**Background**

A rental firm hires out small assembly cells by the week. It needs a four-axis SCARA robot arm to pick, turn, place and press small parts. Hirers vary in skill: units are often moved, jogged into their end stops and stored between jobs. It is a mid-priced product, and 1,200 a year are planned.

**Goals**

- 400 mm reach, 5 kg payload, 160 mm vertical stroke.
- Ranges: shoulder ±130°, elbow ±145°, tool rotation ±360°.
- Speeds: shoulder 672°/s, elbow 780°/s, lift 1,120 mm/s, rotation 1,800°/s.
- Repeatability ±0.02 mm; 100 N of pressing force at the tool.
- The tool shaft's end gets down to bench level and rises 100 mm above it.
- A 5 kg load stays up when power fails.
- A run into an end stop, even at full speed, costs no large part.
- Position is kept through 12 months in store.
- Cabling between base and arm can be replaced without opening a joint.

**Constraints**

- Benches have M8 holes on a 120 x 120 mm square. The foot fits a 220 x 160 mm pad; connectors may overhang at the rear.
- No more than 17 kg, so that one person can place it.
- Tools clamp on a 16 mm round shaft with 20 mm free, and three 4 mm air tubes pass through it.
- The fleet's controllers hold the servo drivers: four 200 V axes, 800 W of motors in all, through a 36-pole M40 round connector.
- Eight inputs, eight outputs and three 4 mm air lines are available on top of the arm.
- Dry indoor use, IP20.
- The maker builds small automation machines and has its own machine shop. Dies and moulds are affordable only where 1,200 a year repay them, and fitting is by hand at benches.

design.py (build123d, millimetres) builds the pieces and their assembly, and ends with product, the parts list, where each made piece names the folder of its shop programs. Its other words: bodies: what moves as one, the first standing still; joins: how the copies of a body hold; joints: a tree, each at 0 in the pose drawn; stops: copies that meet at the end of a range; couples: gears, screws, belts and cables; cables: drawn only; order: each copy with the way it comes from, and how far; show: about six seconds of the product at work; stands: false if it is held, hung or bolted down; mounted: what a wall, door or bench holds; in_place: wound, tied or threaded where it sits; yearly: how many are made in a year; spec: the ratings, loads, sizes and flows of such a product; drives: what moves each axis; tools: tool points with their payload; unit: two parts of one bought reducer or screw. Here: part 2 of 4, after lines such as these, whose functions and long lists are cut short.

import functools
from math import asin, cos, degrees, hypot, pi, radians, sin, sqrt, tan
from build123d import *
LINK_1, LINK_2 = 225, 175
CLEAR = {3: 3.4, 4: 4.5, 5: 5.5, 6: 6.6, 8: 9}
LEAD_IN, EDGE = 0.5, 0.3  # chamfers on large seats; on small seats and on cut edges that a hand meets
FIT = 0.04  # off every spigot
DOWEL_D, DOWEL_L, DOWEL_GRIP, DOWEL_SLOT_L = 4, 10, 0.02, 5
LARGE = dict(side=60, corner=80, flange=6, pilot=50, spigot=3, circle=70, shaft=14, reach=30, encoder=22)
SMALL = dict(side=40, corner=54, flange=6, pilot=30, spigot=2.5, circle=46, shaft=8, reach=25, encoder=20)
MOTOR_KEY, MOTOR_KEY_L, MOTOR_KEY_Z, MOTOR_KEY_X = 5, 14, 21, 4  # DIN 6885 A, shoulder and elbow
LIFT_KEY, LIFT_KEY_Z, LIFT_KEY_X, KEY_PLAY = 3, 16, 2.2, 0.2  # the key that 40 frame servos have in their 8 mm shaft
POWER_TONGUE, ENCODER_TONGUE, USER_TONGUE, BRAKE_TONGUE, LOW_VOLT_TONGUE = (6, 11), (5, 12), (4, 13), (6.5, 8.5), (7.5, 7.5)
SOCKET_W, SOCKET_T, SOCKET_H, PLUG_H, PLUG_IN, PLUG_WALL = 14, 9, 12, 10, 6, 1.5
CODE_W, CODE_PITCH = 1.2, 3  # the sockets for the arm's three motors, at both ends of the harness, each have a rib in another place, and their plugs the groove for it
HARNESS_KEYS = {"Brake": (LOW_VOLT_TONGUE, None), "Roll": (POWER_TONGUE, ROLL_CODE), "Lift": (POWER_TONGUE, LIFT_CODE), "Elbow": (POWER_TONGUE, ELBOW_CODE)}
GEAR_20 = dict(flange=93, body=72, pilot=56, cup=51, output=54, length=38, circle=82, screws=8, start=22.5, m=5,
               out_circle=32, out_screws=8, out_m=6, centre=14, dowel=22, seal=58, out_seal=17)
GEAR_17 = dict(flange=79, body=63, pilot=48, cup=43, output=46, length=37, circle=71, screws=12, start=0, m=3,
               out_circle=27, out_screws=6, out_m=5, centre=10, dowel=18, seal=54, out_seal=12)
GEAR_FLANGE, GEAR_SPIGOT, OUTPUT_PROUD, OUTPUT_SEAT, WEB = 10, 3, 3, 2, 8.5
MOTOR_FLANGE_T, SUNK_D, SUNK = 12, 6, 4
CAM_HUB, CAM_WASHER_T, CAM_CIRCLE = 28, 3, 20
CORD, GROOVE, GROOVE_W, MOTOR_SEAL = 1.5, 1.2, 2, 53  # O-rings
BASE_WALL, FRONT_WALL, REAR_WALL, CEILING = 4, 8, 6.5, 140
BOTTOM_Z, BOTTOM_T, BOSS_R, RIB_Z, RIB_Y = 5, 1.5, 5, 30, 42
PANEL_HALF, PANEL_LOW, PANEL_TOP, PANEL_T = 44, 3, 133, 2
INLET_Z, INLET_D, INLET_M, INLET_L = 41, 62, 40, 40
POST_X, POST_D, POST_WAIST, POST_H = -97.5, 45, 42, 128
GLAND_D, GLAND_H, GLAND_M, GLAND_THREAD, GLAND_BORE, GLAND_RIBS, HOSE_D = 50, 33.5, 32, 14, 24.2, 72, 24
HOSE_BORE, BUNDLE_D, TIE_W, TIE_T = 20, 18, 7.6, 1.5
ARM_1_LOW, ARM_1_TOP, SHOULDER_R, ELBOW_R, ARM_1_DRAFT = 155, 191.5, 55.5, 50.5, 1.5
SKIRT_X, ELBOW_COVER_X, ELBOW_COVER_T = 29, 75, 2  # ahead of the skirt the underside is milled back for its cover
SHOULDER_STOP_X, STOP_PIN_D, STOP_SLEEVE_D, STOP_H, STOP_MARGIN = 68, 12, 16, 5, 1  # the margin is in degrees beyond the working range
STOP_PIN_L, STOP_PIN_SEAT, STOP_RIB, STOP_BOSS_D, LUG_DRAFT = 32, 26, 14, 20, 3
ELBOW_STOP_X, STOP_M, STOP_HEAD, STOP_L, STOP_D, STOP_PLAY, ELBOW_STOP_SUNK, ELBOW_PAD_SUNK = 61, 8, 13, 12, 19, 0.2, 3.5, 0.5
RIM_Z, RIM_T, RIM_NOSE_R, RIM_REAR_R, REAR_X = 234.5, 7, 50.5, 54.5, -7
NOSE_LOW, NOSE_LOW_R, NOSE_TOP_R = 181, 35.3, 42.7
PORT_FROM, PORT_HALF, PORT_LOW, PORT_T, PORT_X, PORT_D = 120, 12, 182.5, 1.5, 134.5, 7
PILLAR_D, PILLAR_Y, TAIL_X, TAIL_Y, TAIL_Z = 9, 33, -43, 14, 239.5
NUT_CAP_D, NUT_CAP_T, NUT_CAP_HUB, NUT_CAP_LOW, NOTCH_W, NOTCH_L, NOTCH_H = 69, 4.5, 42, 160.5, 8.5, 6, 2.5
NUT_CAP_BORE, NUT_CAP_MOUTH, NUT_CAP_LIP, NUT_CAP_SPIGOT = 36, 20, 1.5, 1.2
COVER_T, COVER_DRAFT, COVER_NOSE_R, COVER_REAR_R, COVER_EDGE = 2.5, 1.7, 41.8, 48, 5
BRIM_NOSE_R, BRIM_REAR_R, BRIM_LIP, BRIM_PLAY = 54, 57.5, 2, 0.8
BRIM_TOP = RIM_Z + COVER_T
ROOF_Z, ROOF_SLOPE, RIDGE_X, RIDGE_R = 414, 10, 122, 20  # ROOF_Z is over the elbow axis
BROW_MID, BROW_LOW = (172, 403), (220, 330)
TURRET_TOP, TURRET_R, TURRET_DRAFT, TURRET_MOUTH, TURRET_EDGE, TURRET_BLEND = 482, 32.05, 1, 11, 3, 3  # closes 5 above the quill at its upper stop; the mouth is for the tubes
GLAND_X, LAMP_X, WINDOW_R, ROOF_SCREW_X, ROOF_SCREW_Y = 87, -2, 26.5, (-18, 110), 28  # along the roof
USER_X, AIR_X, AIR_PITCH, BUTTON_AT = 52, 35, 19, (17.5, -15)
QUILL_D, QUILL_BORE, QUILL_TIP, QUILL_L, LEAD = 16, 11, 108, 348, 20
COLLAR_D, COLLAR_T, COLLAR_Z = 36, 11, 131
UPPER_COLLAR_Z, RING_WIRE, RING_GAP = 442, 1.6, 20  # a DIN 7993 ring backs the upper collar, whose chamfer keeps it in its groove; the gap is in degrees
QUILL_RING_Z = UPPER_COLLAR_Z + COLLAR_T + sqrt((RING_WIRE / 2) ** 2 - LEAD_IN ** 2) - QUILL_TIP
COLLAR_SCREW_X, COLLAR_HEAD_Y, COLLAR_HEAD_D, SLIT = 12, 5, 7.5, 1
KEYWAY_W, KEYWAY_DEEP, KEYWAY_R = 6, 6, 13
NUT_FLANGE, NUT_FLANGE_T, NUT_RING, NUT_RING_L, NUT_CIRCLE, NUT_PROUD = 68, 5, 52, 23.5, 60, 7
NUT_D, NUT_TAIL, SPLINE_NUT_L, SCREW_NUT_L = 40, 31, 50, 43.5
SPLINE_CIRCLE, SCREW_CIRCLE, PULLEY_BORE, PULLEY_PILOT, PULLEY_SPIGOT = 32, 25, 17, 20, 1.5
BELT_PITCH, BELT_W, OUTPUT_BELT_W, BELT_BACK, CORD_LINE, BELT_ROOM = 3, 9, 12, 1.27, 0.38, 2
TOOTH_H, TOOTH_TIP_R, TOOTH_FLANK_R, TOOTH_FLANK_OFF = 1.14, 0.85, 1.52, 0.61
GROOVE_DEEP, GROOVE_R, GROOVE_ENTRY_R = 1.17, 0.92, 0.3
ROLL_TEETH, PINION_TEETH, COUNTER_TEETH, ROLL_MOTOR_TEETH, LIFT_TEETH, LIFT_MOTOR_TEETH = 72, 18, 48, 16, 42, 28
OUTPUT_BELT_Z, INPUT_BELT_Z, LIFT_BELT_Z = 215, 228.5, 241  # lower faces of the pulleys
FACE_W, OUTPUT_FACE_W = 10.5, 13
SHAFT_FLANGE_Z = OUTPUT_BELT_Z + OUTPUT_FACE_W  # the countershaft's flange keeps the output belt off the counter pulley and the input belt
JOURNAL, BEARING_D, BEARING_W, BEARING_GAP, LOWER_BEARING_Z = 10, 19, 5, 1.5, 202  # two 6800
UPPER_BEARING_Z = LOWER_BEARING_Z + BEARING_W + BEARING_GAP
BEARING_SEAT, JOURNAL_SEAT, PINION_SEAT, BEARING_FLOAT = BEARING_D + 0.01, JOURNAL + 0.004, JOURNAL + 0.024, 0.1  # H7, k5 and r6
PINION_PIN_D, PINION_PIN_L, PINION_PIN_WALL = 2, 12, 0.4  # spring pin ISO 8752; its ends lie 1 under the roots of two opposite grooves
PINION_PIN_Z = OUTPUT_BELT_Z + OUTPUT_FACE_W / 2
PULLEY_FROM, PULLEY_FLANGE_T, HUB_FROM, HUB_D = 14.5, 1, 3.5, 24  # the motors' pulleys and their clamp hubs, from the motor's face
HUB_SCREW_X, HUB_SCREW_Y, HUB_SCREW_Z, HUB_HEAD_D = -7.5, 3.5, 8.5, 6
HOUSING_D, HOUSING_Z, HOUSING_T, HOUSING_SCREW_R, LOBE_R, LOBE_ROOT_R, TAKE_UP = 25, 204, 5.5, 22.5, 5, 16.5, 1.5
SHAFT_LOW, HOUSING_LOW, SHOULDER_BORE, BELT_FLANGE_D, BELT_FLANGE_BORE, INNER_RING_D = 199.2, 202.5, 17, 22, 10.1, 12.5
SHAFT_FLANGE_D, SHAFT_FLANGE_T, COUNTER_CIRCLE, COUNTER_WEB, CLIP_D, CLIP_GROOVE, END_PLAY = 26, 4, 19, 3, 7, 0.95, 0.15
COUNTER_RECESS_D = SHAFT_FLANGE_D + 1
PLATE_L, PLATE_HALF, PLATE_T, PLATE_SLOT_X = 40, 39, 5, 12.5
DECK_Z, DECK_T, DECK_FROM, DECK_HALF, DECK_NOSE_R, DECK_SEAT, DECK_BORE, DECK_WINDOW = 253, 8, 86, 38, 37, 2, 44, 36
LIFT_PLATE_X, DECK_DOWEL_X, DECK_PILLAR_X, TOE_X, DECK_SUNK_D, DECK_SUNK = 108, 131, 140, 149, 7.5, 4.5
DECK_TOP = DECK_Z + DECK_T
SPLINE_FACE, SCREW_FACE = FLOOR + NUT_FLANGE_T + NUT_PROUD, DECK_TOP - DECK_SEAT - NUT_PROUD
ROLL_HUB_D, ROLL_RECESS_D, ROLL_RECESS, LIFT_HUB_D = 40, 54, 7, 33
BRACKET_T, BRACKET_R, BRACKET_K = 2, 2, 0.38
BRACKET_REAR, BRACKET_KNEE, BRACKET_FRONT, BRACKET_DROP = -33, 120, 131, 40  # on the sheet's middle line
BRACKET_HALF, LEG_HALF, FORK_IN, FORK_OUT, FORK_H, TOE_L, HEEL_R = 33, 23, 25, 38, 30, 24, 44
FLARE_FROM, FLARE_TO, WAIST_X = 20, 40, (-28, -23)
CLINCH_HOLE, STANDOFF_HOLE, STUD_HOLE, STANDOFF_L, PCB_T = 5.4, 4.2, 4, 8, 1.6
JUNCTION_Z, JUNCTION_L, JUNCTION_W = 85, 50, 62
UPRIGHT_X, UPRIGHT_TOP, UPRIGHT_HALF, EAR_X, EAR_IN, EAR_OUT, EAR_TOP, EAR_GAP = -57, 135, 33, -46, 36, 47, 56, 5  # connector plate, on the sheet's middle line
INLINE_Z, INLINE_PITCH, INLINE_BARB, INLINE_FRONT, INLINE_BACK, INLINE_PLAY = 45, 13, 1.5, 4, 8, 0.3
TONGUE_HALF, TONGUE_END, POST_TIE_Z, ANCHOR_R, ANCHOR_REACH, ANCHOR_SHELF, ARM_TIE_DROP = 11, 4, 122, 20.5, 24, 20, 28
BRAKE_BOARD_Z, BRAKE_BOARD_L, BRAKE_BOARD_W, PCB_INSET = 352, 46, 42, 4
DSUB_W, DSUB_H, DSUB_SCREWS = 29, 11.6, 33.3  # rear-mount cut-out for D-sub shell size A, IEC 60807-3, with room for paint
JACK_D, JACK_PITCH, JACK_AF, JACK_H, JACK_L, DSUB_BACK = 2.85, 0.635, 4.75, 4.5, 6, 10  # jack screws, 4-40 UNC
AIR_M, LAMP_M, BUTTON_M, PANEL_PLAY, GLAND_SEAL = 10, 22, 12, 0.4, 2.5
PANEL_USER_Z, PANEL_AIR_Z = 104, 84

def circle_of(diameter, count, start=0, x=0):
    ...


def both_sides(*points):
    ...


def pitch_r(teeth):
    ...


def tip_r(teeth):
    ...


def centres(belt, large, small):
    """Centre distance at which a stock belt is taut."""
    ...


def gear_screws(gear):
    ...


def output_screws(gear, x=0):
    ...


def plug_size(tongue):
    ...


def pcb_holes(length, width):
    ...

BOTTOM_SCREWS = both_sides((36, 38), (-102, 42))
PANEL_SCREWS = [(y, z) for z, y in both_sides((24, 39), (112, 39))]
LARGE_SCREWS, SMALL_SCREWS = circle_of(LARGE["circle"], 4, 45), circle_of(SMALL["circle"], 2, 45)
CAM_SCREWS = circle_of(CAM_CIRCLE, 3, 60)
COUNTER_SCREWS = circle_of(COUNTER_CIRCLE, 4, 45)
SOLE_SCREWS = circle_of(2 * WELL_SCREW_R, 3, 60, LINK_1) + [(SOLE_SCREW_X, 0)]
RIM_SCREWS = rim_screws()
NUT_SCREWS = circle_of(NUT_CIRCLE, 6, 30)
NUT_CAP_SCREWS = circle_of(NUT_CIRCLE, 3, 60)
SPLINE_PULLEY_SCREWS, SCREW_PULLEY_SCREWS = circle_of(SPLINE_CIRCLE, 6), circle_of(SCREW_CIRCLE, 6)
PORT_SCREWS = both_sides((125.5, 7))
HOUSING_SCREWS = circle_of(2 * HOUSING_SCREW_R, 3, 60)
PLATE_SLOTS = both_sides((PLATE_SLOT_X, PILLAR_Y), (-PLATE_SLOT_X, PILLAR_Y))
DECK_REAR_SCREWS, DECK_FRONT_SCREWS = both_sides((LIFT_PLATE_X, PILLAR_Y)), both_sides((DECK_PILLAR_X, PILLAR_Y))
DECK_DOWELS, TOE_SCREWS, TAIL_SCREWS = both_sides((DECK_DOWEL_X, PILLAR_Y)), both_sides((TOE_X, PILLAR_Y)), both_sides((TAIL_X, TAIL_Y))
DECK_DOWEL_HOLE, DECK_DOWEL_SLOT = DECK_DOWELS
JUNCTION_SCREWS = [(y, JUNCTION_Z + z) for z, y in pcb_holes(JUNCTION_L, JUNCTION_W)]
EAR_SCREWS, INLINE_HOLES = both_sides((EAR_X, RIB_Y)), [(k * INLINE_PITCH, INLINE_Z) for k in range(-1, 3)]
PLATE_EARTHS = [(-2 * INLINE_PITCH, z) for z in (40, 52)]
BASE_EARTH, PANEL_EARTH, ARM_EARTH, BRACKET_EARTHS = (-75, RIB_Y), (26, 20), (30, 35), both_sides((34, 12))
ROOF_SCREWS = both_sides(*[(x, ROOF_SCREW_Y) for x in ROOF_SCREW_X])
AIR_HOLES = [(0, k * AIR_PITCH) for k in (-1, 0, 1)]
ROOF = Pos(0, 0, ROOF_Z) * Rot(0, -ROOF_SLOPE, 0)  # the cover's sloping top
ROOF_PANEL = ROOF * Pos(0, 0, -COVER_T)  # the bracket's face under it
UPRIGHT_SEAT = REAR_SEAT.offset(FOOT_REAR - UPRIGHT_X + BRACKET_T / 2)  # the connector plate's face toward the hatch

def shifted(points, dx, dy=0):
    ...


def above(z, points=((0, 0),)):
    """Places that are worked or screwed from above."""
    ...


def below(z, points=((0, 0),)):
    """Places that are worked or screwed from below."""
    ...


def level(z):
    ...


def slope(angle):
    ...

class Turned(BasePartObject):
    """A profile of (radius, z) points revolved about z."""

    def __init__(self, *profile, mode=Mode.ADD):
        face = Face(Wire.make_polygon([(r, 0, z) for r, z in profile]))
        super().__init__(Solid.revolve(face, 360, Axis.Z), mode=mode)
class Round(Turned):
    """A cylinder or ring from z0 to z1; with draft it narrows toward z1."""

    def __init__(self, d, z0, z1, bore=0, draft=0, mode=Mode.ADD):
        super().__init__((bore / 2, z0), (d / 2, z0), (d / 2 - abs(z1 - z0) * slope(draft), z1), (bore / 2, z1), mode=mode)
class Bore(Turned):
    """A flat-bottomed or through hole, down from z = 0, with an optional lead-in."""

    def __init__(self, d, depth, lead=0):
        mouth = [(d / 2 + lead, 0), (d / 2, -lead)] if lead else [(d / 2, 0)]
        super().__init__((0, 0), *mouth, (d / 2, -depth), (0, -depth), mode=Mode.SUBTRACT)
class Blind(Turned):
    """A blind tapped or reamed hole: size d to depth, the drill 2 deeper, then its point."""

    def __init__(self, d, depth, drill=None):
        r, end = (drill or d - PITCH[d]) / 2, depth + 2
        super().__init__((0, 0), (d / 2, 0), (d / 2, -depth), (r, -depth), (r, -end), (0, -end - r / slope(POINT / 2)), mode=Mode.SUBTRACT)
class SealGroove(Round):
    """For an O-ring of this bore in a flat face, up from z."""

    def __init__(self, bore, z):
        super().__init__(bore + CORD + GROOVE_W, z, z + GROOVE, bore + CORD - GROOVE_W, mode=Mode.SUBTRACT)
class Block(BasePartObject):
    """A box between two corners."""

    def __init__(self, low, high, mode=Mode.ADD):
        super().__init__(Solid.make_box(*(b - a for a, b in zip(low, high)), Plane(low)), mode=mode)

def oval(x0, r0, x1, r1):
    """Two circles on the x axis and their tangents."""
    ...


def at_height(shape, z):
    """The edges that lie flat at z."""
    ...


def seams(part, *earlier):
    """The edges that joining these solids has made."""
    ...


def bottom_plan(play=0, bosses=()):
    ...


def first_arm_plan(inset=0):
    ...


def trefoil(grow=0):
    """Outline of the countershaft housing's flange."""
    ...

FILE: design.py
def nut_cap_profile():
    r, hub, pilot, c = NUT_CAP_D / 2, NUT_CAP_HUB / 2, (NUT_RING - FIT) / 2, LEAD_IN
    low = NUT_CAP_LOW - NOSE_LOW
    return [(NUT_CAP_MOUTH / 2, low), (hub - c, low), (hub, low + c), (hub, -NUT_CAP_T), (r - c, -NUT_CAP_T), (r, c - NUT_CAP_T), (r, 0),
            (pilot, 0), (pilot, NUT_CAP_SPIGOT - c), (pilot - c, NUT_CAP_SPIGOT), (NUT_CAP_BORE / 2, NUT_CAP_SPIGOT),
            (NUT_CAP_BORE / 2, low + NUT_CAP_LIP), (NUT_CAP_MOUTH / 2, low + NUT_CAP_LIP)]


def make_nut_cap():
    with BuildPart() as cap:
        Turned(*nut_cap_profile())
        with BuildSketch(level(-NUT_CAP_T)):
            with PolarLocations((NUT_CIRCLE + NOTCH_L) / 2, 3, 60):
                SlotCenterToCenter(NOTCH_L, NOTCH_W)
        extrude(amount=NOTCH_H, mode=Mode.SUBTRACT)
        with Locations(*above(0, NUT_CAP_SCREWS)):
            Bore(CLEAR[4], NUT_CAP_T)
    return cap.part


# ---------------------------------------------------------------- cover

def cover_form(wall=0):
    """The cover's solid form, or with a wall the room inside it."""
    start, roof = BRIM_TOP - (BRIM_LIP + COVER_T if wall else 0), ROOF_Z - wall / cos(radians(ROOF_SLOPE))
    grow = (BRIM_TOP - start) * slope(COVER_DRAFT) - wall
    ridge, back = (RIDGE_X, roof + RIDGE_X * slope(ROOF_SLOPE)), REAR_X - BRIM_REAR_R
    brow = [(BROW_MID[0] - wall * 0.68, BROW_MID[1] - wall * 0.73), (BROW_LOW[0] - wall * 0.93, BROW_LOW[1] - wall * 0.37)]
    with BuildPart() as form:
        extrude(level(start) * oval(REAR_X, COVER_REAR_R + grow, LINK_2, COVER_NOSE_R + grow), TURRET_TOP - start, taper=COVER_DRAFT)
        with BuildSketch(Plane.XZ) as side:
            with BuildLine():
                Polyline(brow[1], (brow[1][0], start), (back, start), (back, roof + back * slope(ROOF_SLOPE)), ridge)
                ThreePointArc(ridge, *brow)
            make_face()
            fillet(side.vertices().sort_by_distance(ridge)[0], RIDGE_R - 5 * wall)
        extrude(amount=BRIM_REAR_R, both=True, mode=Mode.INTERSECT)
        crown = form.faces().filter_by(lambda f: f.normal_at().Z > 0.2)
        fillet([e for e in crown.edges() if sum(e in f.edges() for f in crown) == 1], COVER_EDGE - wall)
        hood = form.part
        with Locations(Pos(LINK_2, 0, 0) * Rot(0, 0, 180)):
            turret = Round(2 * (TURRET_R - wall + (TURRET_TOP - BROW_LOW[1]) * slope(TURRET_DRAFT)), BROW_LOW[1], TURRET_TOP - wall, draft=TURRET_DRAFT)
        fillet(at_height(form.part, TURRET_TOP - wall), max(TURRET_EDGE - wall, 1))
        fillet([e for e in seams(form.part, hood, turret) if e.bounding_box().max.Z < TURRET_TOP - 2 * TURRET_EDGE], TURRET_BLEND + wall)
    return form.part


@functools.cache
def cover_body():
    """The cover's outside with its brim, solid."""
    with BuildPart() as body:
        extrude(level(RIM_Z - BRIM_LIP) * oval(REAR_X, BRIM_REAR_R, LINK_2, BRIM_NOSE_R), BRIM_LIP + COVER_T, taper=2)
        fillet(at_height(body.part, BRIM_TOP), COVER_T)
        add(cover_form())
        fillet(body.faces().filter_by(Axis.Z).sort_by(Axis.Z)[1].inner_wires().edges(), 1)
    return body.part


@functools.cache
def cover_room():
    with BuildPart() as room:
        add(cover_form(COVER_T))
        extrude(level(RIM_Z - BRIM_LIP) * oval(REAR_X, RIM_REAR_R + BRIM_PLAY, LINK_2, RIM_NOSE_R + BRIM_PLAY), BRIM_LIP, taper=3)
        fillet(room.faces().filter_by(Axis.Z).sort_by(Axis.Z)[1].outer_wire().edges(), BRIM_PLAY - 0.15)
    return room.part


@functools.cache
def cover_openings():
    """Window over the bracket's fittings, turret mouth and screw holes, all drawn straight up."""
    squeeze = cos(radians(ROOF_SLOPE))
    with BuildPart() as openings:
        extrude(level(ROOF_Z + 42) * oval(LAMP_X, WINDOW_R + 0.5, GLAND_X * squeeze, WINDOW_R + 0.5), -62, taper=1)
        with Locations((LINK_2, 0, 0)):
            Round(TURRET_MOUTH + 0.2, TURRET_TOP + 1, TURRET_TOP - COVER_T - 1, draft=2)
            Round(TURRET_MOUTH + 5, TURRET_TOP + 1, TURRET_TOP - 2, draft=45)  # flared, to spare the moving tubes
        with Locations(*[(ROOF * Pos(x, y, -COVER_T / 2)).position for x, y in ROOF_SCREWS]):
            Round(5.2, COVER_T, -COVER_T, draft=1)
        with Locations(*above(RIM_Z, RIM_SCREWS)):
            Round(CLEAR[3] + 0.2, COVER_T + 0.5, -0.5, draft=1)
    return openings.part


def make_cover():
    with BuildPart() as cover:
        add(cover_body())
        add(cover_room(), mode=Mode.SUBTRACT)
        add(cover_openings(), mode=Mode.SUBTRACT)
    return cover.part


# ---------------------------------------------------------------- sheet covers and panels

def make_bottom_plate():
    with BuildPart() as plate:
        with BuildSketch():
            add(bottom_plan(0.5))
            with Locations(*BOTTOM_SCREWS):
                Circle(CLEAR[4] / 2, mode=Mode.SUBTRACT)
        extrude(amount=BOTTOM_T)
    return plate.part


def user_cutout():
    with BuildSketch() as cutout:
        RectangleRounded(DSUB_H, DSUB_W, 2)
        SlotCenterToCenter(DSUB_SCREWS, JACK_D + 0.35, rotation=90)
    return cutout.sketch


def make_rear_panel():
    with BuildPart() as panel:
        with BuildSketch():
            with Locations((0, (PANEL_LOW + PANEL_TOP) / 2)):
                RectangleRounded(2 * PANEL_HALF, PANEL_TOP - PANEL_LOW, 3)
            with Locations(*PANEL_SCREWS):
                Circle(CLEAR[4] / 2, mode=Mode.SUBTRACT)
            with Locations(PANEL_EARTH):
                Circle(STUD_HOLE / 2, mode=Mode.SUBTRACT)
            with Locations((0, INLET_Z)):
                Circle((INLET_M + PANEL_PLAY) / 2, mode=Mode.SUBTRACT)
            with Locations(*[(y, PANEL_AIR_Z) for _, y in AIR_HOLES]):
                Circle((AIR_M + PANEL_PLAY) / 2, mode=Mode.SUBTRACT)
            with Locations((0, PANEL_USER_Z)):
                add(user_cutout(), rotation=90, mode=Mode.SUBTRACT)
        extrude(amount=PANEL_T)
    return panel.part


def make_elbow_cover():
    """Closes the first arm's underside, from the stop to the elbow's end."""
    with BuildPart() as cover:
        with BuildSketch() as plan:
            add(first_arm_plan(EDGE))
            Rectangle(2 * ELBOW_COVER_X, 4 * SHOULDER_R, mode=Mode.SUBTRACT)
            with Locations((SHOULDER_STOP_X, 0)):
                Circle(STOP_SLEEVE_D / 2 + 3, mode=Mode.SUBTRACT)
            fillet(plan.vertices().group_by(Axis.X)[0], 2)
            with Locations(*SOLE_SCREWS):
                Circle(CLEAR[3] / 2, mode=Mode.SUBTRACT)
        extrude(amount=ELBOW_COVER_T)
    return cover.part


def make_port_cover():
    front = LINK_2 - NOSE_LOW_R - 1
    with BuildPart() as cover:
        with BuildSketch():
            with Locations(((PORT_FROM + 0.5 + front) / 2, 0)):
                RectangleRounded(front - PORT_FROM - 0.5, 2 * PORT_HALF - 1, 2)
            with Locations(*PORT_SCREWS):
                Circle(CLEAR[3] / 2, mode=Mode.SUBTRACT)
        extrude(amount=PORT_T)
    return cover.part


def make_motor_plate():
    with BuildPart() as plate:
        with BuildSketch():
            RectangleRounded(PLATE_L, 2 * PLATE_HALF, 3)
            Circle((SMALL["pilot"] + PANEL_PLAY) / 2, mode=Mode.SUBTRACT)
            with Locations(*PLATE_SLOTS):
                SlotCenterToCenter(2 * TAKE_UP, CLEAR[4], mode=Mode.SUBTRACT)
            with Locations(*both_sides((0, PLATE_HALF))):  # way to the nut plate's screws, wherever the belt sets the plate
                RectangleRounded(DECK_SUNK_D + 2 * TAKE_UP, DECK_SUNK_D + 2 * (PLATE_HALF - PILLAR_Y), DECK_SUNK_D / 2, mode=Mode.SUBTRACT)
        extrude(amount=PLATE_T)
        with Locations(*above(PLATE_T, SMALL_SCREWS)):
            Bore(4, PLATE_T)
    return plate.part


def bracket_line():
    """Corners of the bracket's middle line in x and z, from its heel to its toes."""
    half = BRACKET_T / 2
    roof = lambda x: ROOF_Z - (COVER_T + half) / cos(radians(ROOF_SLOPE)) + x * slope(ROOF_SLOPE)
    elbow = roof(BRACKET_KNEE) - (BRACKET_FRONT - BRACKET_KNEE) * slope(BRACKET_DROP)
    return [(REAR_X - HEEL_R, TAIL_Z + half), (BRACKET_REAR, TAIL_Z + half), (BRACKET_REAR, roof(BRACKET_REAR)), (BRACKET_KNEE, roof(BRACKET_KNEE)),
            (BRACKET_FRONT, elbow), (BRACKET_FRONT, DECK_TOP + half), (BRACKET_FRONT + TOE_L, DECK_TOP + half)]


def roof_cutouts():
    """Holes in the bracket's sloping top."""
    with BuildSketch() as cutouts:
        for points, d in (([(GLAND_X, 0)], GLAND_M + PANEL_PLAY), ([(LAMP_X, 0)], LAMP_M + PANEL_PLAY), ([BUTTON_AT], BUTTON_M + PANEL_PLAY),
                          (shifted(AIR_HOLES, AIR_X), AIR_M + PANEL_PLAY), (ROOF_SCREWS, CLINCH_HOLE)):
            with Locations(*points):
                Circle(d / 2)
        with Locations((USER_X, 0)):
            add(user_cutout())
    return cutouts.sketch


BRAKE_BOARD_SEAT = Plane((BRACKET_REAR - BRACKET_T / 2, 0, BRAKE_BOARD_Z), x_dir=(0, 0, 1), z_dir=(1, 0, 0))


def folded(line, half):
    """A strip of sheet, bent along a middle line in x and z."""
    with BuildPart() as strip:
        with BuildSketch(Plane.XZ):
            with BuildLine():
                FilletPolyline(*line, radius=BRACKET_R + BRACKET_T / 2)
            trace(line_width=BRACKET_T)
        extrude(amount=half, both=True)
    return strip.part


def make_hose_bracket():
    wide, toe = FORK_OUT + 1, BRACKET_FRONT + TOE_L
    with BuildPart() as bracket:
        add(folded(bracket_line(), FORK_OUT))
        # narrow rear leg and waist, square to the top
        for side in (1, -1):
            with BuildSketch(Plane(ROOF_PANEL)):
                Polygon((-100, side * LEG_HALF), (WAIST_X[0], side * LEG_HALF), (WAIST_X[1], side * BRACKET_HALF), (toe, side * BRACKET_HALF),
                        (toe, side * wide), (-100, side * wide), align=None)
            extrude(amount=-(ROOF_Z - DECK_TOP) / 2, dir=ROOF.z_axis.direction, mode=Mode.SUBTRACT)
            Block((-100, min(side * LEG_HALF, side * wide), 0), (0, max(side * LEG_HALF, side * wide), ROOF_Z - 30), Mode.SUBTRACT)
            with BuildSketch(Plane.YZ.offset(BRACKET_KNEE)):
                Polygon((side * FORK_OUT, DECK_TOP + FLARE_FROM), (side * BRACKET_HALF, DECK_TOP + FLARE_TO), (side * BRACKET_HALF, ROOF_Z),
                        (side * wide, ROOF_Z), (side * wide, DECK_TOP + FLARE_FROM), align=None)
            extrude(amount=toe, dir=(1, 0, 0), mode=Mode.SUBTRACT)
        # fork that stands astride the screw nut, and the heel's round end
        with BuildSketch(Plane.YZ.offset(BRACKET_KNEE)):
            with Locations((0, DECK_TOP)):
                RectangleRounded(2 * FORK_IN, 2 * FORK_H, 8)
        extrude(amount=toe, mode=Mode.SUBTRACT)
        with Locations(*above(DECK_TOP + BRACKET_T, [(LINK_2, 0)])):
            Bore(NUT_FLANGE + 3, BRACKET_T)
        with BuildSketch(level(TAIL_Z)):
            with Locations((REAR_X - HEEL_R, 0)):
                Rectangle(20, 2 * LEG_HALF)
            with Locations((REAR_X, 0)):
                Circle(HEEL_R - 0.5, mode=Mode.SUBTRACT)
        extrude(amount=BRACKET_T, mode=Mode.SUBTRACT)
        extrude(ROOF_PANEL * roof_cutouts(), -BRACKET_T, mode=Mode.SUBTRACT)
        with Locations(*above(TAIL_Z + BRACKET_T, TAIL_SCREWS), *above(DECK_TOP + BRACKET_T, TOE_SCREWS)):
            Bore(CLEAR[4], BRACKET_T)
        with Locations(*[BRAKE_BOARD_SEAT.location * place for place in above(BRACKET_T, pcb_holes(BRAKE_BOARD_L, BRAKE_BOARD_W))]):
            Bore(STANDOFF_HOLE, BRACKET_T)
        with Locations(*[BRAKE_BOARD_SEAT.location * place for place in above(BRACKET_T, BRACKET_EARTHS)]):
            Bore(STUD_HOLE, BRACKET_T)
    return bracket.part


TONGUE_OFF, TONGUE_TAIL = (BUNDLE_D + BRACKET_T) / 2, TIE_W / 2 + TONGUE_END  # from the middle of a tie to its tongue's middle line, and to its end


def tie_notches(x, z):
    """Keep the harness's tie in its place on an upright tongue."""
    with BuildPart() as notches:
        with Locations(*[(x, side * TONGUE_HALF, z) for side in (1, -1)]):
            Box(2 * BRACKET_T, 2 * TONGUE_HALF - BUNDLE_D, TIE_W + PANEL_PLAY)
    return notches.part


def connector_plate_line():
    foot, tongue = RIB_Z - BRACKET_T / 2, POST_X + TONGUE_OFF
    return [(EAR_X + BOSS_R + 1, foot), (UPRIGHT_X, foot), (UPRIGHT_X, UPRIGHT_TOP), (tongue, UPRIGHT_TOP), (tongue, POST_TIE_Z - TONGUE_TAIL)]


def make_connector_plate():
    """Stands in the base, facing the hatch. It carries the junction board, the harness's sockets and two earth studs, and its tongue hangs beside the post's bore."""
    board_top = JUNCTION_Z + JUNCTION_L / 2 + 2
    with BuildPart() as plate:
        add(folded(connector_plate_line(), EAR_OUT))
        with BuildSketch(Plane.YZ.offset(POST_X)):
            right = [(EAR_IN, 0), (EAR_OUT, 0), (EAR_OUT, EAR_TOP), (UPRIGHT_HALF, EAR_TOP + EAR_GAP), (UPRIGHT_HALF, board_top), (TONGUE_HALF, UPRIGHT_TOP - 10), (TONGUE_HALF, CEILING)]
            Polygon((EAR_IN, RIB_Z + 3), *right, *[(-y, z) for y, z in reversed(right)], (-EAR_IN, RIB_Z + 3), align=None)
        extrude(amount=-POST_X, mode=Mode.INTERSECT)
        for side in (1, -1):
            Block((POST_X, min(side * TONGUE_HALF, side * EAR_OUT), 0), (UPRIGHT_X - 5, max(side * TONGUE_HALF, side * EAR_OUT), CEILING), Mode.SUBTRACT)
        add(tie_notches(POST_X + TONGUE_OFF, POST_TIE_Z), mode=Mode.SUBTRACT)
        with BuildSketch(UPRIGHT_SEAT):
            for place, (tongue, _) in zip(INLINE_HOLES, HARNESS_KEYS.values()):
                thick, wide = plug_size(tongue)
                with Locations(place):
                    Rectangle(thick + INLINE_PLAY, wide + 2 * INLINE_BARB + INLINE_PLAY)
            with Locations(*PLATE_EARTHS):
                Circle(STUD_HOLE / 2)
            with Locations(*JUNCTION_SCREWS):
                Circle(STANDOFF_HOLE / 2)
        extrude(amount=-BRACKET_T, mode=Mode.SUBTRACT)
        with Locations(*above(RIB_Z, EAR_SCREWS)):
            Bore(CLEAR[4], BRACKET_T)
    return plate.part


def anchor_line():
    return [(0, -BRACKET_T / 2), (ANCHOR_REACH, -BRACKET_T / 2), (ANCHOR_REACH, -ANCHOR_SHELF), (TONGUE_OFF, -ANCHOR_SHELF), (TONGUE_OFF, -ARM_TIE_DROP - TONGUE_TAIL)]


def make_harness_anchor():
    """Clamped under the nut of the second arm's gland. It steps in below that nut, so that the harness is tied to its tongue on the gland's axis."""
    with BuildPart() as anchor:
        add(folded(anchor_line(), TONGUE_HALF))
        Round(2 * ANCHOR_R, -BRACKET_T, 0)
        Bore(GLAND_M + PANEL_PLAY, BRACKET_T)
        add(tie_notches(TONGUE_OFF, -ARM_TIE_DROP), mode=Mode.SUBTRACT)
    return anchor.part


def circuit_board(length, width):
    with BuildPart() as board:
        with BuildSketch():
            Rectangle(length, width)
            with Locations(*pcb_holes(length, width)):
                Circle(3.2 / 2, mode=Mode.SUBTRACT)
        extrude(amount=PCB_T)
    return board.part


def make_junction_board():
    return circuit_board(JUNCTION_L, JUNCTION_W)


def make_brake_board():
    return circuit_board(BRAKE_BOARD_L, BRAKE_BOARD_W)


# ---------------------------------------------------------------- shoulder and elbow drives

def flange_profile(gear):
    """Motor flange: z = 0 is the reducer's face. One end takes the reducer's pilot, the other the motor's."""
    r, gear_r, motor_r, c, t = (gear["flange"] - FIT) / 2, gear["pilot"] / 2, LARGE["pilot"] / 2, LEAD_IN, MOTOR_FLANGE_T
    step = -GEAR_SPIGOT - 1 if gear_r > motor_r else LARGE["spigot"] + 1 - t
    return [(gear_r + c, 0), (gear_r, -c), (gear_r, step), (motor_r, step), (motor_r, c - t), (motor_r + c, -t), (r - c, -t), (r, c - t), (r, -c), (r - c, 0)]


def make_shoulder_flange():
    with BuildPart() as flange:
        Turned(*flange_profile(GEAR_20))
        SealGroove(MOTOR_SEAL, -MOTOR_FLANGE_T)
        with Locations(*above(0, gear_screws(GEAR_20))):
            Bore(CLEAR[5], MOTOR_FLANGE_T)
        with Locations(*above(0, LARGE_SCREWS)):
            Bore(5, MOTOR_FLANGE_T)
    return flange.part


def make_elbow_flange():
    with BuildPart() as flange:
        Turned(*flange_profile(GEAR_17))
        SealGroove(MOTOR_SEAL, -MOTOR_FLANGE_T)
        with Locations(*below(-MOTOR_FLANGE_T, gear_screws(GEAR_17))):
            Bore(CLEAR[3], MOTOR_FLANGE_T)
            Bore(SUNK_D, SUNK)
        with Locations(*above(0, LARGE_SCREWS)):
            Bore(4, MOTOR_FLANGE_T)
    return flange.part


def make_cam_washer():
    with BuildPart() as washer:
        with BuildSketch():
            Circle(CAM_HUB / 2)
            Circle(CLEAR[4] / 2, mode=Mode.SUBTRACT)
            with Locations(*CAM_SCREWS):
                Circle(CLEAR[3] / 2, mode=Mode.SUBTRACT)
        extrude(amount=CAM_WASHER_T)
    return washer.part


# ---------------------------------------------------------------- lift and roll drives

@functools.cache
def toothed(teeth):
    """Outline of a 3GT pulley, with a groove on +x: a round root, and a radius into each tip."""
    r = tip_r(teeth)
    with BuildSketch() as wheel:
        Circle(r)
        with PolarLocations(r - GROOVE_DEEP + GROOVE_R, teeth):
            Circle(GROOVE_R, mode=Mode.SUBTRACT)
        fillet([v for v in wheel.vertices() if hypot(v.X, v.Y) > r - 0.01], GROOVE_ENTRY_R)
    return wheel.sketch

def nut_pulley_hub(hub_d, hub_l):
    """Hub and spigot that seat on a nut's face at z = 0."""
    pilot = (PULLEY_PILOT - FIT) / 2
    return [(0, -PULLEY_SPIGOT), (pilot - EDGE, -PULLEY_SPIGOT), (pilot, EDGE - PULLEY_SPIGOT), (pilot, 0), (hub_d / 2, 0), (hub_d / 2, hub_l), (0, hub_l)]


ROLL_HUB, LIFT_HUB = OUTPUT_BELT_Z - SPLINE_FACE, SCREW_FACE - LIFT_BELT_Z - FACE_W


def make_roll_pulley():
    with BuildPart() as pulley:
        extrude(level(ROLL_HUB) * toothed(ROLL_TEETH), OUTPUT_FACE_W)
        Turned(*nut_pulley_hub(ROLL_HUB_D, ROLL_HUB))
        with Locations(*above(ROLL_HUB + OUTPUT_FACE_W)):
            Bore(ROLL_RECESS_D, ROLL_RECESS)
            Bore(PULLEY_BORE, 2 * FACE_W)
        with Locations(*above(ROLL_HUB + OUTPUT_FACE_W, SPLINE_PULLEY_SCREWS)):
            Bore(CLEAR[5], 2 * FACE_W)
    return pulley.part


def make_lift_pulley():
    with BuildPart() as pulley:
        extrude(level(LIFT_HUB) * toothed(LIFT_TEETH), FACE_W)
        Turned(*nut_pulley_hub(LIFT_HUB_D, LIFT_HUB))
        with Locations(*above(LIFT_HUB + FACE_W)):
            Bore(PULLEY_BORE, 2 * FACE_W)
        with Locations(*above(LIFT_HUB + FACE_W, SCREW_PULLEY_SCREWS)):
            Bore(CLEAR[4], 2 * FACE_W)
    return pulley.part


SHAFT_FACE = SHAFT_FLANGE_Z + SHAFT_FLANGE_T
COUNTER_SEAT = SHAFT_FACE - INPUT_BELT_Z
COUNTER_SCREW_Z = COUNTER_SEAT + COUNTER_WEB


def make_counter_pulley():
    """Screwed to the countershaft's flange: the four screws grip with 17 N m, against 2.3 at the roll's peak."""
    with BuildPart() as pulley:
        extrude(toothed(COUNTER_TEETH), FACE_W)
        with Locations(*above(FACE_W)):
            Bore(COUNTER_RECESS_D, FACE_W - COUNTER_SCREW_Z)
        with Locations(*below(0)):
            Bore(COUNTER_RECESS_D, COUNTER_SEAT)
        with Locations(*below(COUNTER_SEAT)):
            Bore(JOURNAL, FACE_W, EDGE)
        with Locations(*above(FACE_W, COUNTER_SCREWS)):
            Bore(CLEAR[3], FACE_W)
    return pulley.part


CLIP_Z = LOWER_BEARING_Z - END_PLAY - CLIP_GROOVE
SHAFT_TOP, STUB_D = SHAFT_FACE + COUNTER_WEB, JOURNAL - FIT / 2


def make_countershaft():
    """The pinion is shrunk on under its flange with retaining compound, and cross-pinned. The pin alone shears at 14 N m, against 2.3 at the roll's peak, where it bears with 150 MPa."""
    r, seat, flange, stub, c, clip = JOURNAL_SEAT / 2, PINION_SEAT / 2, SHAFT_FLANGE_D / 2, STUB_D / 2, EDGE, CLIP_Z + CLIP_GROOVE
    with BuildPart() as shaft:
        Turned((0, SHAFT_LOW), (r - c, SHAFT_LOW), (r, SHAFT_LOW + c), (r, CLIP_Z), (CLIP_D / 2, CLIP_Z), (CLIP_D / 2, clip), (r, clip),
               (r, OUTPUT_BELT_Z), (seat, OUTPUT_BELT_Z), (seat, SHAFT_FLANGE_Z), (flange, SHAFT_FLANGE_Z), (flange, SHAFT_FACE),
               (stub, SHAFT_FACE), (stub, SHAFT_TOP - c), (stub - c, SHAFT_TOP), (0, SHAFT_TOP))
        with Locations(*above(SHAFT_FACE, COUNTER_SCREWS)):
            Bore(3, SHAFT_FLANGE_T)
        with Locations(Pos(JOURNAL, 0, PINION_PIN_Z) * Rot(0, 90, 0)):
            Bore(PINION_PIN_D, 2 * JOURNAL)
    return shaft.part


def make_bearing_spacer():
    with BuildPart() as spacer:
        Round(INNER_RING_D, 0, BEARING_GAP, BELT_FLANGE_BORE)
    return spacer.part


BELT_FLANGE_Z = UPPER_BEARING_Z + BEARING_W
BELT_FLANGE_H = OUTPUT_BELT_Z - BELT_FLANGE_Z


def make_belt_flange():
    bore, h = BELT_FLANGE_BORE / 2, BELT_FLANGE_H
    with BuildPart() as flange:
        Turned((bore, 0), (INNER_RING_D / 2, 0), (INNER_RING_D / 2, h / 2), (BELT_FLANGE_D / 2, h / 2), (BELT_FLANGE_D / 2, h), (bore, h))
    return flange.part


def make_bearing_housing():
    with BuildPart() as housing:
        Round(HOUSING_D, HOUSING_LOW, BELT_FLANGE_Z)
        extrude(level(HOUSING_Z) * trefoil(), HOUSING_T)
        with Locations(*below(HOUSING_Z, HOUSING_SCREWS)):
            Bore(4, HOUSING_T)
        with Locations(*above(BELT_FLANGE_Z)):
            Bore(SHOULDER_BORE, BELT_FLANGE_Z - HOUSING_LOW)
            Bore(BEARING_SEAT, BEARING_W, EDGE)
        with Locations(*below(HOUSING_LOW)):
            Bore(BEARING_SEAT, LOWER_BEARING_Z + BEARING_W + BEARING_FLOAT - HOUSING_LOW, EDGE)
    return housing.part


def nut_plate_plan():
    with BuildSketch() as plan:
        with Locations(((DECK_FROM + DECK_PILLAR_X) / 2, 0)):
            Rectangle(DECK_PILLAR_X - DECK_FROM, 2 * DECK_HALF)
        add(oval(DECK_PILLAR_X, DECK_HALF, LINK_2, DECK_NOSE_R))
        with Locations((DECK_FROM, 0)):
            SlotCenterToCenter(2 * (LIFT_PLATE_X + TAKE_UP - DECK_FROM), DECK_WINDOW, mode=Mode.SUBTRACT)
        fillet(plan.vertices().group_by(Axis.X)[0], 3)
    return plan.sketch


def make_nut_plate():
    with BuildPart() as plate:
        extrude(nut_plate_plan(), DECK_T)
        with Locations(*above(DECK_T, [(LINK_2, 0)])):
            Bore(DECK_BORE, DECK_T)
            Bore(NUT_FLANGE, DECK_SEAT, LEAD_IN)
        with Locations(*above(DECK_T, shifted(NUT_SCREWS, LINK_2) + shifted(PLATE_SLOTS, LIFT_PLATE_X) + TOE_SCREWS)):
            Bore(4, DECK_T)
        # one dowel locates the plate; the other only clocks it, in a slot that points at the first
        with Locations(*above(DECK_T, [DECK_DOWEL_HOLE])):
            Bore(DOWEL_D, DECK_T)
        with BuildSketch():
            with Locations(DECK_DOWEL_SLOT):
                SlotOverall(DOWEL_SLOT_L, DOWEL_D, rotation=90)
        extrude(amount=DECK_T, mode=Mode.SUBTRACT)
        with Locations(*above(DECK_T, DECK_REAR_SCREWS + DECK_FRONT_SCREWS)):
            Bore(CLEAR[4], DECK_T)
            Bore(DECK_SUNK_D, DECK_SUNK)
    return plate.part


COLLAR_SCREW = Pos(COLLAR_SCREW_X, COLLAR_HEAD_Y, COLLAR_T / 2) * Rot(-90, 0, 0)


def make_stop_collar():
    r, bore, c = COLLAR_D / 2, QUILL_D / 2, LEAD_IN
    with BuildPart() as collar:
        Turned((bore + c, 0), (r - c, 0), (r, c), (r, COLLAR_T - c), (r - c, COLLAR_T), (bore + c, COLLAR_T), (bore, COLLAR_T - c), (bore, c))
        # keyway for the zero gauge
        with BuildSketch(level(COLLAR_T)):
            with Locations((0, r + KEYWAY_W / 2)):
                SlotOverall(2 * (r - KEYWAY_R) + KEYWAY_W, KEYWAY_W, rotation=90)
        extrude(amount=-KEYWAY_DEEP, mode=Mode.SUBTRACT)
        # clamp
        with Locations(COLLAR_SCREW):
            Round(COLLAR_HEAD_D, 0, r, mode=Mode.SUBTRACT)
            Bore(CLEAR[4], COLLAR_HEAD_Y)
            Bore(4, COLLAR_D)
        Block((0, -SLIT / 2, 0), (r + 1, SLIT / 2, COLLAR_T), Mode.SUBTRACT)
    return collar.part


# ---------------------------------------------------------------- bought: standard parts

SOCKET_AF = {3: 2.5, 4: 3, 5: 4, 6: 5, 8: 6}


@functools.cache
def screw(m, length, head="cap"):
    """ISO 4762 cap, ISO 7380 button or ISO 10642 sunk screw."""
    r, cap_r = m / 2, {3: 5.5, 4: 7, 5: 8.5, 6: 10, 8: STOP_HEAD}[m] / 2
    crown = {"cap": [(r, 0), (cap_r, 0), (cap_r, 0.9 * m), (0.9 * cap_r, m)],
             "button": [(r, 0), (0.95 * m, 0), (0.95 * m, 0.08 * m), (0.86 * m, 0.22 * m), (0.39 * m, 0.55 * m)],
             "sunk": [(r, -0.62 * m), (1.12 * m, 0)]}[head]
    top = crown[-1][1]
    with BuildPart() as part:
        Turned((0, -length), (0.76 * r, -length), (r, 0.12 * m - length), *crown, (0, top))
        with BuildSketch(level(top)):
            RegularPolygon((SOCKET_AF[m] if head == "cap" else 0.55 * m) / 2, 6, major_radius=False)
        extrude(amount=-0.4 * m, mode=Mode.SUBTRACT)
    return part.part


@functools.cache
def ring(d, bore, height):
    with BuildPart() as part:
        Round(d, 0, height, bore)
    return part.part


@functools.cache
def nut(m, af, height):
    with BuildPart() as part:
        with BuildSketch():
            RegularPolygon(af / 2, 6, major_radius=False)
            Circle(m / 2, mode=Mode.SUBTRACT)
        extrude(amount=height)
    return part.part


def o_ring(bore):
    with BuildPart() as part:
        Torus((bore + CORD) / 2, CORD / 2)
    return part.part


def pin(d, length, bore=0):
    r, c = d / 2, d / 10
    with BuildPart() as part:
        Turned((bore / 2, 0), (r - c, 0), (r, c), (r, length - c), (r - c, length), (bore / 2, length))
    return part.part


def make_pinion_pin():
    """Slotted; it springs 0.3 over its hole, and is drawn nearly closed, as it sits."""
    with BuildPart() as part:
        add(pin(PINION_PIN_D + FIT, PINION_PIN_L, PINION_PIN_D - 2 * PINION_PIN_WALL))
        Block((0, -0.1, 0), (PINION_PIN_D, 0.1, PINION_PIN_L), Mode.SUBTRACT)
    return part.part


def make_stop_pin():
    """ISO 8735, with an M6 thread in its free end to draw it out; the flat that vents its blind hole is left off"""
    r = STOP_PIN_D / 2
    with BuildPart() as part:
        Turned((0, 0), (r - LEAD_IN, 0), (r, 1.5), (r, STOP_PIN_L - EDGE), (r - EDGE, STOP_PIN_L), (0, STOP_PIN_L))
        with Locations(*above(STOP_PIN_L)):
            Blind(6, 12)
    return part.part


def key(size, length):
    """DIN 6885 A, along z, its underside at x = 0."""
    with BuildPart() as part:
        with BuildSketch(Plane.YZ):
            SlotOverall(length, size, rotation=90)
        extrude(amount=size)
    return part.part


def make_clip():
    with BuildPart() as part:
        with BuildSketch():
            Circle(7)
            Circle(CLIP_D / 2, mode=Mode.SUBTRACT)
            with Locations((7, 0)):
                Rectangle(14, 0.85 * CLIP_D, mode=Mode.SUBTRACT)
        extrude(amount=0.9)
    return part.part


def make_clinch_nut():
    with BuildPart() as part:
        Turned((2, -0.9), (CLINCH_HOLE / 2, -0.9), (CLINCH_HOLE / 2, 0), (3.95, 0), (3.95, 2), (2, 2))
    return part.part


def make_stud():
    """Self-clinching; its head lies flush in the sheet."""
    with BuildPart() as part:
        Turned((0, 0), (STUD_HOLE / 2, 0), (STUD_HOLE / 2, 7.5), (1.55, 8), (0, 8))
    return part.part


TAG_T, TAG_REACH, TAG_TOP, TOOTHED_T = 0.8, 7.5, 10, 0.5


def make_earth_lug():
    """Ring terminal with an upright barrel on +x."""
    with BuildPart() as part:
        with BuildSketch():
            add(oval(0, 4, TAG_REACH, 2.5))
            Circle(4.3 / 2, mode=Mode.SUBTRACT)
        extrude(amount=TAG_T)
        with Locations((TAG_REACH, 0, 0)):
            Round(4.6, TAG_T, TAG_TOP, 3.4)
    return part.part


def make_quill_ring():
    with BuildPart() as part:
        with BuildSketch(Plane.XZ):
            with Locations((QUILL_D / 2, 0)):
                Circle(RING_WIRE / 2)
        revolve(axis=Axis.Z, revolution_arc=360 - RING_GAP)
    return part.part


def make_jack_screw():
    with BuildPart() as part:
        with BuildSketch():
            RegularPolygon(JACK_AF / 2, 6, major_radius=False)
        extrude(amount=JACK_H)
        Round(JACK_D, -JACK_L, 0)
        with Locations(*above(JACK_H)):
            Bore(JACK_D, JACK_H - 1)
    return part.part


def make_cable_tie():
    """Round the bundle at the origin and the tongue on +x."""
    r, back = BUNDLE_D / 2, BUNDLE_D / 2 + BRACKET_T
    with BuildPart() as part:
        with BuildSketch():
            for grow, mode in ((TIE_T, Mode.ADD), (0, Mode.SUBTRACT)):
                Circle(r + grow, mode=mode)
                with Locations(((back + grow) / 2, 0)):
                    Rectangle(back + grow, 2 * (r + grow), mode=mode)
            with Locations((3, r + TIE_T + 2)):  # head
                Rectangle(6, 5)
        extrude(amount=TIE_W / 2, both=True)
    return part.part


def make_cell():
    with BuildPart() as part:
        Turned((0, 0), (6.75, 0), (7.15, 0.5), (7.15, 48.6), (6.75, 49.1), (2.55, 49.1), (2.55, 50.3), (0, 50.3))
    return part.part


# ---------------------------------------------------------------- bought: servo motors (face at z = 0, shaft along +z)

def motor_section(frame, relieved=True):
    holes = circle_of(frame["circle"], 4, 45)
    with BuildSketch() as section:
        Rectangle(frame["side"], frame["side"])
        Circle(frame["corner"] / 2, mode=Mode.INTERSECT)
        if relieved:
            gap = frame["side"] / 12 + 1
            with Locations(*[(x + gap * x / abs(x), y + gap * y / abs(y)) for x, y in holes]):
                RectangleRounded(4 * gap, 4 * gap, gap, mode=Mode.SUBTRACT)
    return section.sketch


def plug_tongue(tongue, code=None, grip=0):
    """Keyed by one cut corner, and coded by the place of a groove."""
    thick, wide = tongue
    with BuildSketch() as section:
        Rectangle(thick + grip, wide + grip)
        chamfer(section.vertices().group_by(Axis.X)[-1].sort_by(Axis.Y)[-1], 2)
        if code is not None:
            with Locations((-thick / 2, code * CODE_PITCH)):
                Rectangle(2 * CODE_W, CODE_W, mode=Mode.SUBTRACT)
    return section.sketch


def side_socket(frame, length):
    """Where a plug seats beside a housing of this length; its z points out of the socket."""
    return Pos(frame["side"] / 2 + SOCKET_T / 2 + 0.5, 0, 2 - length) * Rot(180, 0, 0)


def end_socket(frame):
    return Pos(frame["side"] / 5, 0, -frame["encoder"]) * Rot(180, 0, 0)


def motor_housing(frame, length, tongue, code=None):
    """A length of the motor's square body, hollow for the rotor, with a socket on its +x side."""
    with BuildPart() as housing:
        extrude(motor_section(frame), -length)
        with Locations(side_socket(frame, length)):
            Block((-SOCKET_T / 2 - 1, -SOCKET_W / 2, -SOCKET_H), (SOCKET_T / 2, SOCKET_W / 2, 0))
        extrude(side_socket(frame, length) * plug_tongue(tongue, code), -PLUG_IN, mode=Mode.SUBTRACT)
        Bore(frame["shaft"] + 0.06, length)
        Round(frame["side"] * 0.55 + 1, -9.5, 9.5 - length, mode=Mode.SUBTRACT)
    return housing.part


def stator(frame, length, m, screws, code=None):
    with BuildPart() as part:
        add(motor_housing(frame, length, POWER_TONGUE, code))
        extrude(motor_section(frame, False), -frame["flange"])
        Round(frame["pilot"] - FIT, 0, frame["spigot"])
        with Locations(*above(frame["spigot"])):
            Bore(frame["shaft"] + 0.06, length)
        with Locations(*screws):
            Bore(CLEAR[m], frame["flange"])
    return part.part


def encoder(frame, code=None):
    with BuildPart() as part:
        Round(frame["side"] - 4, 0, -frame["encoder"], draft=2)
        fillet(part.edges().sort_by(Axis.Z)[0], 2)
        Bore(frame["side"] - 10, 10)
        extrude(end_socket(frame) * plug_tongue(ENCODER_TONGUE, code), -PLUG_IN, mode=Mode.SUBTRACT)
    return part.part


def rotor(frame, length, brake=0):
    with BuildPart() as part:
        Round(frame["shaft"], -length - brake - 6, frame["reach"])
        Round(frame["side"] * 0.55, -10, 10 - length)  # magnets
        Round(frame["side"] - 14, -length - brake - 6, -length - brake - 5)  # code disc
        if brake:
            Round(frame["side"] * 0.55, -length - 10, -length - 14)  # friction disc
            with Locations((LIFT_KEY_X, 0, LIFT_KEY_Z)):
                add(key(LIFT_KEY, MOTOR_KEY_L), mode=Mode.SUBTRACT)
        if frame is LARGE:
            with Locations((MOTOR_KEY_X, 0, MOTOR_KEY_Z)):
                add(key(MOTOR_KEY, MOTOR_KEY_L), mode=Mode.SUBTRACT)
            with Locations(*above(frame["reach"])):
                Blind(4, 11)
    return part.part


def plug(tongue, code=None):
    with BuildPart() as part:
        extrude(plug_tongue(tongue, code, FIT), -PLUG_IN)
        with BuildSketch():
            RectangleRounded(*plug_size(tongue), PLUG_WALL)
        extrude(amount=PLUG_H)
    return part.part


def harness_socket(tongue, code):
    """Snaps through the connector plate, whose face is z = 0: its flange stays behind, and a sprung barb at each end catches in front."""
    thick, wide = plug_size(tongue)
    half, back = wide / 2 + INLINE_BARB, -BRACKET_T
    with BuildPart() as part:
        Block((-thick / 2, -wide / 2, back), (thick / 2, wide / 2, INLINE_FRONT))
        Block((-thick / 2, -half - 1.5, back - INLINE_BACK), (thick / 2, half + 1.5, back))
        with BuildSketch(Plane.YZ):
            for side in (1, -1):
                arm = [(half - 0.7, back), (half, back), (half, 0.1), (half + 0.6, 0.1), (half, INLINE_FRONT - 1), (half - 0.7, INLINE_FRONT - 1)]
                Polygon(*[(side * y, z) for y, z in arm[::side]], align=None)
        extrude(amount=thick / 4, both=True)
        with Locations(*[(0, side * (wide / 2 + half - 0.7) / 2, back) for side in (1, -1)]):
            Box(thick, half - 0.7 - wide / 2, INLINE_BACK, mode=Mode.SUBTRACT)
        extrude(level(INLINE_FRONT) * plug_tongue(tongue, code), -PLUG_IN, mode=Mode.SUBTRACT)
    return part.part


def make_roll_pinion():
    """Catalogue pulley in steel, without flanges, with a cross hole from groove to groove."""
    with BuildPart() as part:
        extrude(toothed(PINION_TEETH), OUTPUT_FACE_W)
        with Locations(*above(OUTPUT_FACE_W)):
            Bore(JOURNAL, OUTPUT_FACE_W, LEAD_IN)
        with Locations(Pos(JOURNAL, 0, PINION_PIN_Z - OUTPUT_BELT_Z) * Rot(0, 90, 0)):
            Bore(PINION_PIN_D, 2 * JOURNAL)
    return part.part


HUB_SCREW = Pos(HUB_SCREW_X, HUB_SCREW_Y, HUB_SCREW_Z) * Rot(-90, 0, 0)


def motor_pulley(teeth, keyed=False):
    """Catalogue pulley with two flanges and a slit clamp hub. Its M3, at 1.5 N m, grips the shaft with 2.4 N m at least, against the motor's peak of 0.95.
    The lift's is keyed as well, so that the brake holds the load even if that screw slackens."""
    rim, r, bore, neck = 2 * tip_r(teeth) + 5, HUB_D / 2, SMALL["shaft"], PULLEY_FROM - PULLEY_FLANGE_T
    with BuildPart() as part:
        extrude(level(PULLEY_FROM) * toothed(teeth), FACE_W)
        Round(rim, neck, PULLEY_FROM)
        Round(rim, PULLEY_FROM + FACE_W, PULLEY_FROM + FACE_W + PULLEY_FLANGE_T)
        Round(HUB_D, HUB_FROM, neck)
        with Locations(*below(HUB_FROM)):
            Bore(bore, SMALL["reach"], EDGE)
        if keyed:
            Block((0, -LIFT_KEY / 2, 0), (LIFT_KEY_X + LIFT_KEY + KEY_PLAY, LIFT_KEY / 2, 2 * SMALL["reach"]), Mode.SUBTRACT)
        # clamp: one slit parts the jaws, another frees them from the teeth
        with Locations(HUB_SCREW):
            Round(HUB_HEAD_D, 0, r, mode=Mode.SUBTRACT)
            Bore(CLEAR[3], HUB_SCREW_Y)
            Bore(3, HUB_D)
        Block((-r, -SLIT / 2, 0), (0, SLIT / 2, neck), Mode.SUBTRACT)
        Block((-r, -r, neck - SLIT), (bore / 4, r, neck), Mode.SUBTRACT)
    return part.part


def belt_tooth():
    """A 3GT tooth that stands on x = 0 and points to -x; its root fillets are left off."""
    flank = lambda depth: (-depth, sqrt(TOOTH_FLANK_R ** 2 - depth ** 2) - TOOTH_FLANK_OFF)
    root, tip = flank(-0.1), flank((TOOTH_H - TOOTH_TIP_R) * TOOTH_FLANK_R / (TOOTH_FLANK_R - TOOTH_TIP_R))
    with BuildSketch() as tooth:
        with BuildLine():
            for side in (1, -1):
                ThreePointArc(*[(x, side * y) for x, y in (root, flank(0.3), tip)])
            ThreePointArc(tip, (-TOOTH_H, 0), (tip[0], -tip[1]))
            Line(*both_sides(root))
        make_face()
    return tooth.sketch


def belt(length, large, small, width=BELT_W, face=FACE_W):
    """Timing belt: the large pulley at the origin, the small one on -x."""
    span, big_r, small_r = centres(length, large, small), pitch_r(large), pitch_r(small)
    lean = asin((big_r - small_r) / span)
    wrap, run = big_r * (pi / 2 + lean), span * cos(lean)
    teeth, tooth = [], belt_tooth()
    for k in range(length // BELT_PITCH):
        s, side = min(k * BELT_PITCH, length - k * BELT_PITCH), 1 if 2 * k * BELT_PITCH <= length else -1
        if s <= wrap + run:
            turn, x, r, on = min(s, wrap) / big_r, 0, big_r, max(s - wrap, 0)
        else:
            turn, x, r, on = pi / 2 + lean + (s - wrap - run) / small_r, -span, small_r, 0
        r -= CORD_LINE
        teeth.append(Location((x + r * cos(turn) - on * sin(turn), side * (r * sin(turn) + on * cos(turn))), side * degrees(turn)))
    with BuildPart() as part:
        with BuildSketch(level((face - width) / 2)):
            add(oval(-span, tip_r(small) + BELT_BACK, 0, tip_r(large) + BELT_BACK))
            add(oval(-span, tip_r(small), 0, tip_r(large)), mode=Mode.SUBTRACT)
            with Locations(*teeth):
                add(tooth)
        extrude(amount=width)
    return part.part


# ---------------------------------------------------------------- bought: strain wave units (mounting face at z = 0)

CAM_TOP = LARGE["reach"] - MOTOR_FLANGE_T
RUN = 0.05  # a side, between the moving parts of a unit


def output_profile(gear, play=0):
    """Outside of the flexspline's cup and of the output flange with its crossed roller race."""
    cup, out, top = gear["cup"] / 2 + play, (gear["output"] - FIT) / 2 + play, gear["length"]
    return [(cup, -play), (cup, top - 15 - play), (out, top - 15 - play), (out, top - 12 - play), (out + 3, top - 9), (out, top - 6 + play), (out, top)]


def circular_spline(gear):
    with BuildPart() as part:
        Round(gear["flange"] - FIT, 0, GEAR_FLANGE)
        Round(gear["body"] - FIT, GEAR_FLANGE, gear["length"] - OUTPUT_PROUD)
        Round(gear["pilot"] - FIT, -GEAR_SPIGOT, 0)
        Turned((0, -GEAR_SPIGOT), (gear["cup"] / 2 + RUN, -GEAR_SPIGOT), *output_profile(gear, RUN), (0, gear["length"]), mode=Mode.SUBTRACT)
        Round(gear["cup"] + 3, GEAR_FLANGE, gear["length"] - 16, mode=Mode.SUBTRACT)  # grease room round the cup
        SealGroove(gear["seal"], 0)
        with Locations(*above(GEAR_FLANGE, gear_screws(gear))):
            Bore(CLEAR[gear["m"]], GEAR_FLANGE)
    return part.part


def flexspline(gear):
    top, inside = gear["length"], gear["cup"] / 2 - 0.6
    with BuildPart() as part:
        Turned((inside, 0), *output_profile(gear), (gear["centre"] / 2, top), (gear["centre"] / 2, top - 11), (inside, top - 11))
        SealGroove(gear["out_seal"], top - GROOVE)
        with Locations(*above(top, output_screws(gear))):
            Bore(gear["out_m"], 10)
        with Locations(*above(top, [(gear["dowel"], 0)])):
            Bore(DOWEL_D - 0.01, DOWEL_L / 2)
    return part.part


def wave_generator(gear):
    rim = gear["cup"] - 1.2 - 2 * RUN
    with BuildPart() as part:
        Round(CAM_HUB, 0, CAM_TOP)
        Round(rim, 1, 9)
        Round(rim - 3, 7.5, 9, rim - 9, mode=Mode.SUBTRACT)  # between the rings of its thin bearing
        Round(LARGE["shaft"] + 0.02, 0, CAM_TOP, mode=Mode.SUBTRACT)
        Block((0, -MOTOR_KEY / 2, 0), (MOTOR_KEY_X + MOTOR_KEY + 0.3, MOTOR_KEY / 2, CAM_TOP), Mode.SUBTRACT)
        with Locations(*above(CAM_TOP, CAM_SCREWS)):
            Bore(3, 9)
    return part.part


# ---------------------------------------------------------------- bought: ball screw spline

SPLINE_BALLS = [(8.3 * cos(radians(a)), 8.3 * sin(radians(a))) for a in (25, 155, 205, 335)]
HELIX_FROM, HELIX_TURNS = 125, 11


def make_quill():
    r, bore = QUILL_D / 2, QUILL_BORE / 2
    with BuildPart() as part:
        Turned((bore, 0), (r - LEAD_IN, 0), (r, LEAD_IN), (r, QUILL_L - LEAD_IN), (r - LEAD_IN, QUILL_L), (bore, QUILL_L))
        with BuildLine() as path:
            Helix(LEAD, LEAD, r + 0.2, center=(0, 0, HELIX_FROM))
        with BuildSketch(Plane.XZ) as groove:
            with Locations((r + 0.2, HELIX_FROM)):
                Circle(1.5)
        turn = sweep(path=path.line, is_frenet=True, mode=Mode.PRIVATE)
        for k in range(HELIX_TURNS):
            add(Pos(0, 0, k * LEAD) * Rot(0, 0, 90) * turn, mode=Mode.SUBTRACT)
        with Locations(*SPLINE_BALLS):
            Round(2.4, -1, QUILL_L + 1, mode=Mode.SUBTRACT)
        with Locations((0, 0, QUILL_RING_Z)):
            Torus(r, RING_WIRE / 2 + FIT / 2, mode=Mode.SUBTRACT)
    return part.part


def nut_profile(play=0):
    """The nut's outside within its bearing, with the two rows of balls; z = 0 is the flange's outer face."""
    r = NUT_D / 2 + play
    rows = [(r + dr, z + dz * (1 + play)) for z in (6, 18) for dr, dz in ((0, -2), (2, 0), (0, 2))]
    return [(r, -NUT_PROUD), *rows, (r, NUT_RING_L)]
